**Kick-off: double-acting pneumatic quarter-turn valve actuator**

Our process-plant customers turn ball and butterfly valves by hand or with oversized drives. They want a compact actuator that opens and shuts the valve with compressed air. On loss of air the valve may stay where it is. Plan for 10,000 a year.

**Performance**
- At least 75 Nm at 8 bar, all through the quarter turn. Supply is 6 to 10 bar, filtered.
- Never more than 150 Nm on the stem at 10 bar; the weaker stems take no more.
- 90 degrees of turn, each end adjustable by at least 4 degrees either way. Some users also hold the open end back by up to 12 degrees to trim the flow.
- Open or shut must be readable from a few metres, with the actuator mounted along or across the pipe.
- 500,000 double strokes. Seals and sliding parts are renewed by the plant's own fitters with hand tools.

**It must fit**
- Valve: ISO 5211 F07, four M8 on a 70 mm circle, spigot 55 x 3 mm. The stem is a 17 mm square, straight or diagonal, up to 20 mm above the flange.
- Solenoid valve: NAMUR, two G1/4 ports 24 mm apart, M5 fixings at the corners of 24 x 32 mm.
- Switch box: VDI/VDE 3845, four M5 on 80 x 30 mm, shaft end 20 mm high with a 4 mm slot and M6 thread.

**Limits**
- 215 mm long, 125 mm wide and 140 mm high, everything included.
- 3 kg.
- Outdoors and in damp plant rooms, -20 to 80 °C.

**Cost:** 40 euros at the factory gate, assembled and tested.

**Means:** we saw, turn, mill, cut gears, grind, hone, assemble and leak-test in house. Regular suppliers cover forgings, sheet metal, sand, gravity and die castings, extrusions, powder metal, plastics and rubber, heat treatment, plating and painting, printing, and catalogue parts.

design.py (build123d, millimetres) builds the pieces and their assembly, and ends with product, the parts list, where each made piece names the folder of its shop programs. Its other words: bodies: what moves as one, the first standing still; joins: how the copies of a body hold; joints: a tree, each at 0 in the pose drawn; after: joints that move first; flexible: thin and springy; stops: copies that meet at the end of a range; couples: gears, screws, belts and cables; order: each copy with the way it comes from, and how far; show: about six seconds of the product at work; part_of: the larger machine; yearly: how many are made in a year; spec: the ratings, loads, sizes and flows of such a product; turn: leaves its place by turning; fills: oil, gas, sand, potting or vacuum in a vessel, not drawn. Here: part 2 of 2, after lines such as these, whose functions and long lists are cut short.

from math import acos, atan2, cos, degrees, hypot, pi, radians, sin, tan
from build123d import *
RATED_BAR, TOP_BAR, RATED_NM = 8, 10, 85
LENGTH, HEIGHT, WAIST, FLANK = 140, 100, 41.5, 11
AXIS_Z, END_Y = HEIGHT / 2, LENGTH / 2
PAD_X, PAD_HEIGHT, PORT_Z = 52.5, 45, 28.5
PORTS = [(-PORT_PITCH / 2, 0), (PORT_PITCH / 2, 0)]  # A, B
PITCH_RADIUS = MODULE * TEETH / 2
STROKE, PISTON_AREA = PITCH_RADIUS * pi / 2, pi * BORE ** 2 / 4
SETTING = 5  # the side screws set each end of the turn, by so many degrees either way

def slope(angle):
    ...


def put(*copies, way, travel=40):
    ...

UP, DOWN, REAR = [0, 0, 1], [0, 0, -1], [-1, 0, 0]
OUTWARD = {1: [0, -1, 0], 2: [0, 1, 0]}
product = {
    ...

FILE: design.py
    "order": [
        put("Body-1", way=UP),
        put("Bush pin-1", way=DOWN, travel=110),
        put("Upper bearing-1", way=DOWN, travel=110),
        # The cam is held in the bore until the journal has picked it up; bore, teeth, bearings and seals are greased as they go in
        put("Stop cam-1", way=OUTWARD[1], travel=100),
        {"group": "shaft", "steps": [put("Pinion-1", way=UP), put("Lower bearing-1", way=DOWN), put("Lower seal-1", way=DOWN), put("Upper seal-1", way=UP)]},
        put("@shaft", way=DOWN, travel=130),
        put("Thrust washer-1", way=UP), put("Shim washer-1", way=UP), put("Circlip-1", way=UP),
        put("Cam lock screw-1", way=OUTWARD[1], travel=100),
        # Both racks enter the mesh at once, and are drawn in by turning the shaft
        *[step for n in (1, 2) for step in (
            {"group": f"piston {n}", "steps": [put(f"Piston-{n}", way=UP), *[put(f"{part}-{n}", way=OUTWARD[n]) for part in ("Stop button", "Piston band", "Piston seal")],
                                               put(f"Guide pad-{n}", way=[OUTWARD[n][1], 0, 0])]},
            put(f"@piston {n}", way=OUTWARD[n], travel=90))],
        *[step for n in (1, 2) for step in (
            {"group": f"cap {n}", "steps": [put(f"End cap-{n}", way=UP), put(f"Cap seal-{n}", way=OUTWARD[3 - n])]},
            put(f"@cap {n}", way=OUTWARD[n]),
            put(*[f"Cap screw-{4 * n - k}" for k in range(4)], way=OUTWARD[n]))],
        *[put(*[f"{kind} stop {part}-{n}" for part in parts], way=way) for n in (1, 2) for kind, way in (("Side", REAR), ("Axial", OUTWARD[n]))
          for parts in (["screw"], ["washer", "seal"], ["nut"])],
        {"group": "indicator", "steps": [put("Indicator-1", way=UP), put("Yellow marker-1", "Yellow marker-2", "Black marker-1", "Black marker-2", way=UP)]},
        put("@indicator", way=UP), put("Indicator screw-1", way=UP),
        put("Rating label-1", "Approval label-1", way=[1, 0, slope(FLANK)]),
    ],
    "show": [{"move": {"turn": -90}, "seconds": 1.5}, {"move": {"turn": 0}, "seconds": 1.5}] * 2,
    "fills": [{"in": "Body-1", "of": "lithium EP grease", "litres": 0.008}],
    "part_of": "quarter-turn valve",
    "spec": {
        "size": [None, 193, 126.5],
        "grams": 2700,
        "mates": [["Body-1", "F07 actuator"], ["Body-1", "NAMUR pad", [PAD_X, 0, PORT_Z], [1, 0, 0]], *[["Body-1", "G1/4 port", [PAD_X, y, PORT_Z], [1, 0, 0]] for y, _ in PORTS]],
        "work": [{"drive": "stroke 2", "by": "fluid", "out": "turn", "travel": 90 + 2 * SETTING, "newtons": 1000 * RATED_NM, "rated": round(2 * RATED_BAR / 10 * PISTON_AREA)}],
        "loads": [{"in": "Body-1", "bar": TOP_BAR}, *[{"joint": f"stroke {n}", "newtons": round(TOP_BAR / 10 * PISTON_AREA)} for n in (1, 2)],
                  {"joint": "turn", "newton_metres": round(2 * TOP_BAR / 10 * PISTON_AREA * PITCH_RADIUS / 1000)}],
        "flows": [{"of": "air", "bar": TOP_BAR, "in": [PAD_X - 2, PORTS[0][0], PORT_Z], "out": [0, -30, AXIS_Z], "bore": 3.5},
                  *[{"of": "air", "bar": TOP_BAR, "in": [PAD_X - 2, PORTS[1][0], PORT_Z], "out": [20, way * (END_Y + 3), AXIS_Z], "bore": 3} for way in (-1, 1)]],
    },
}
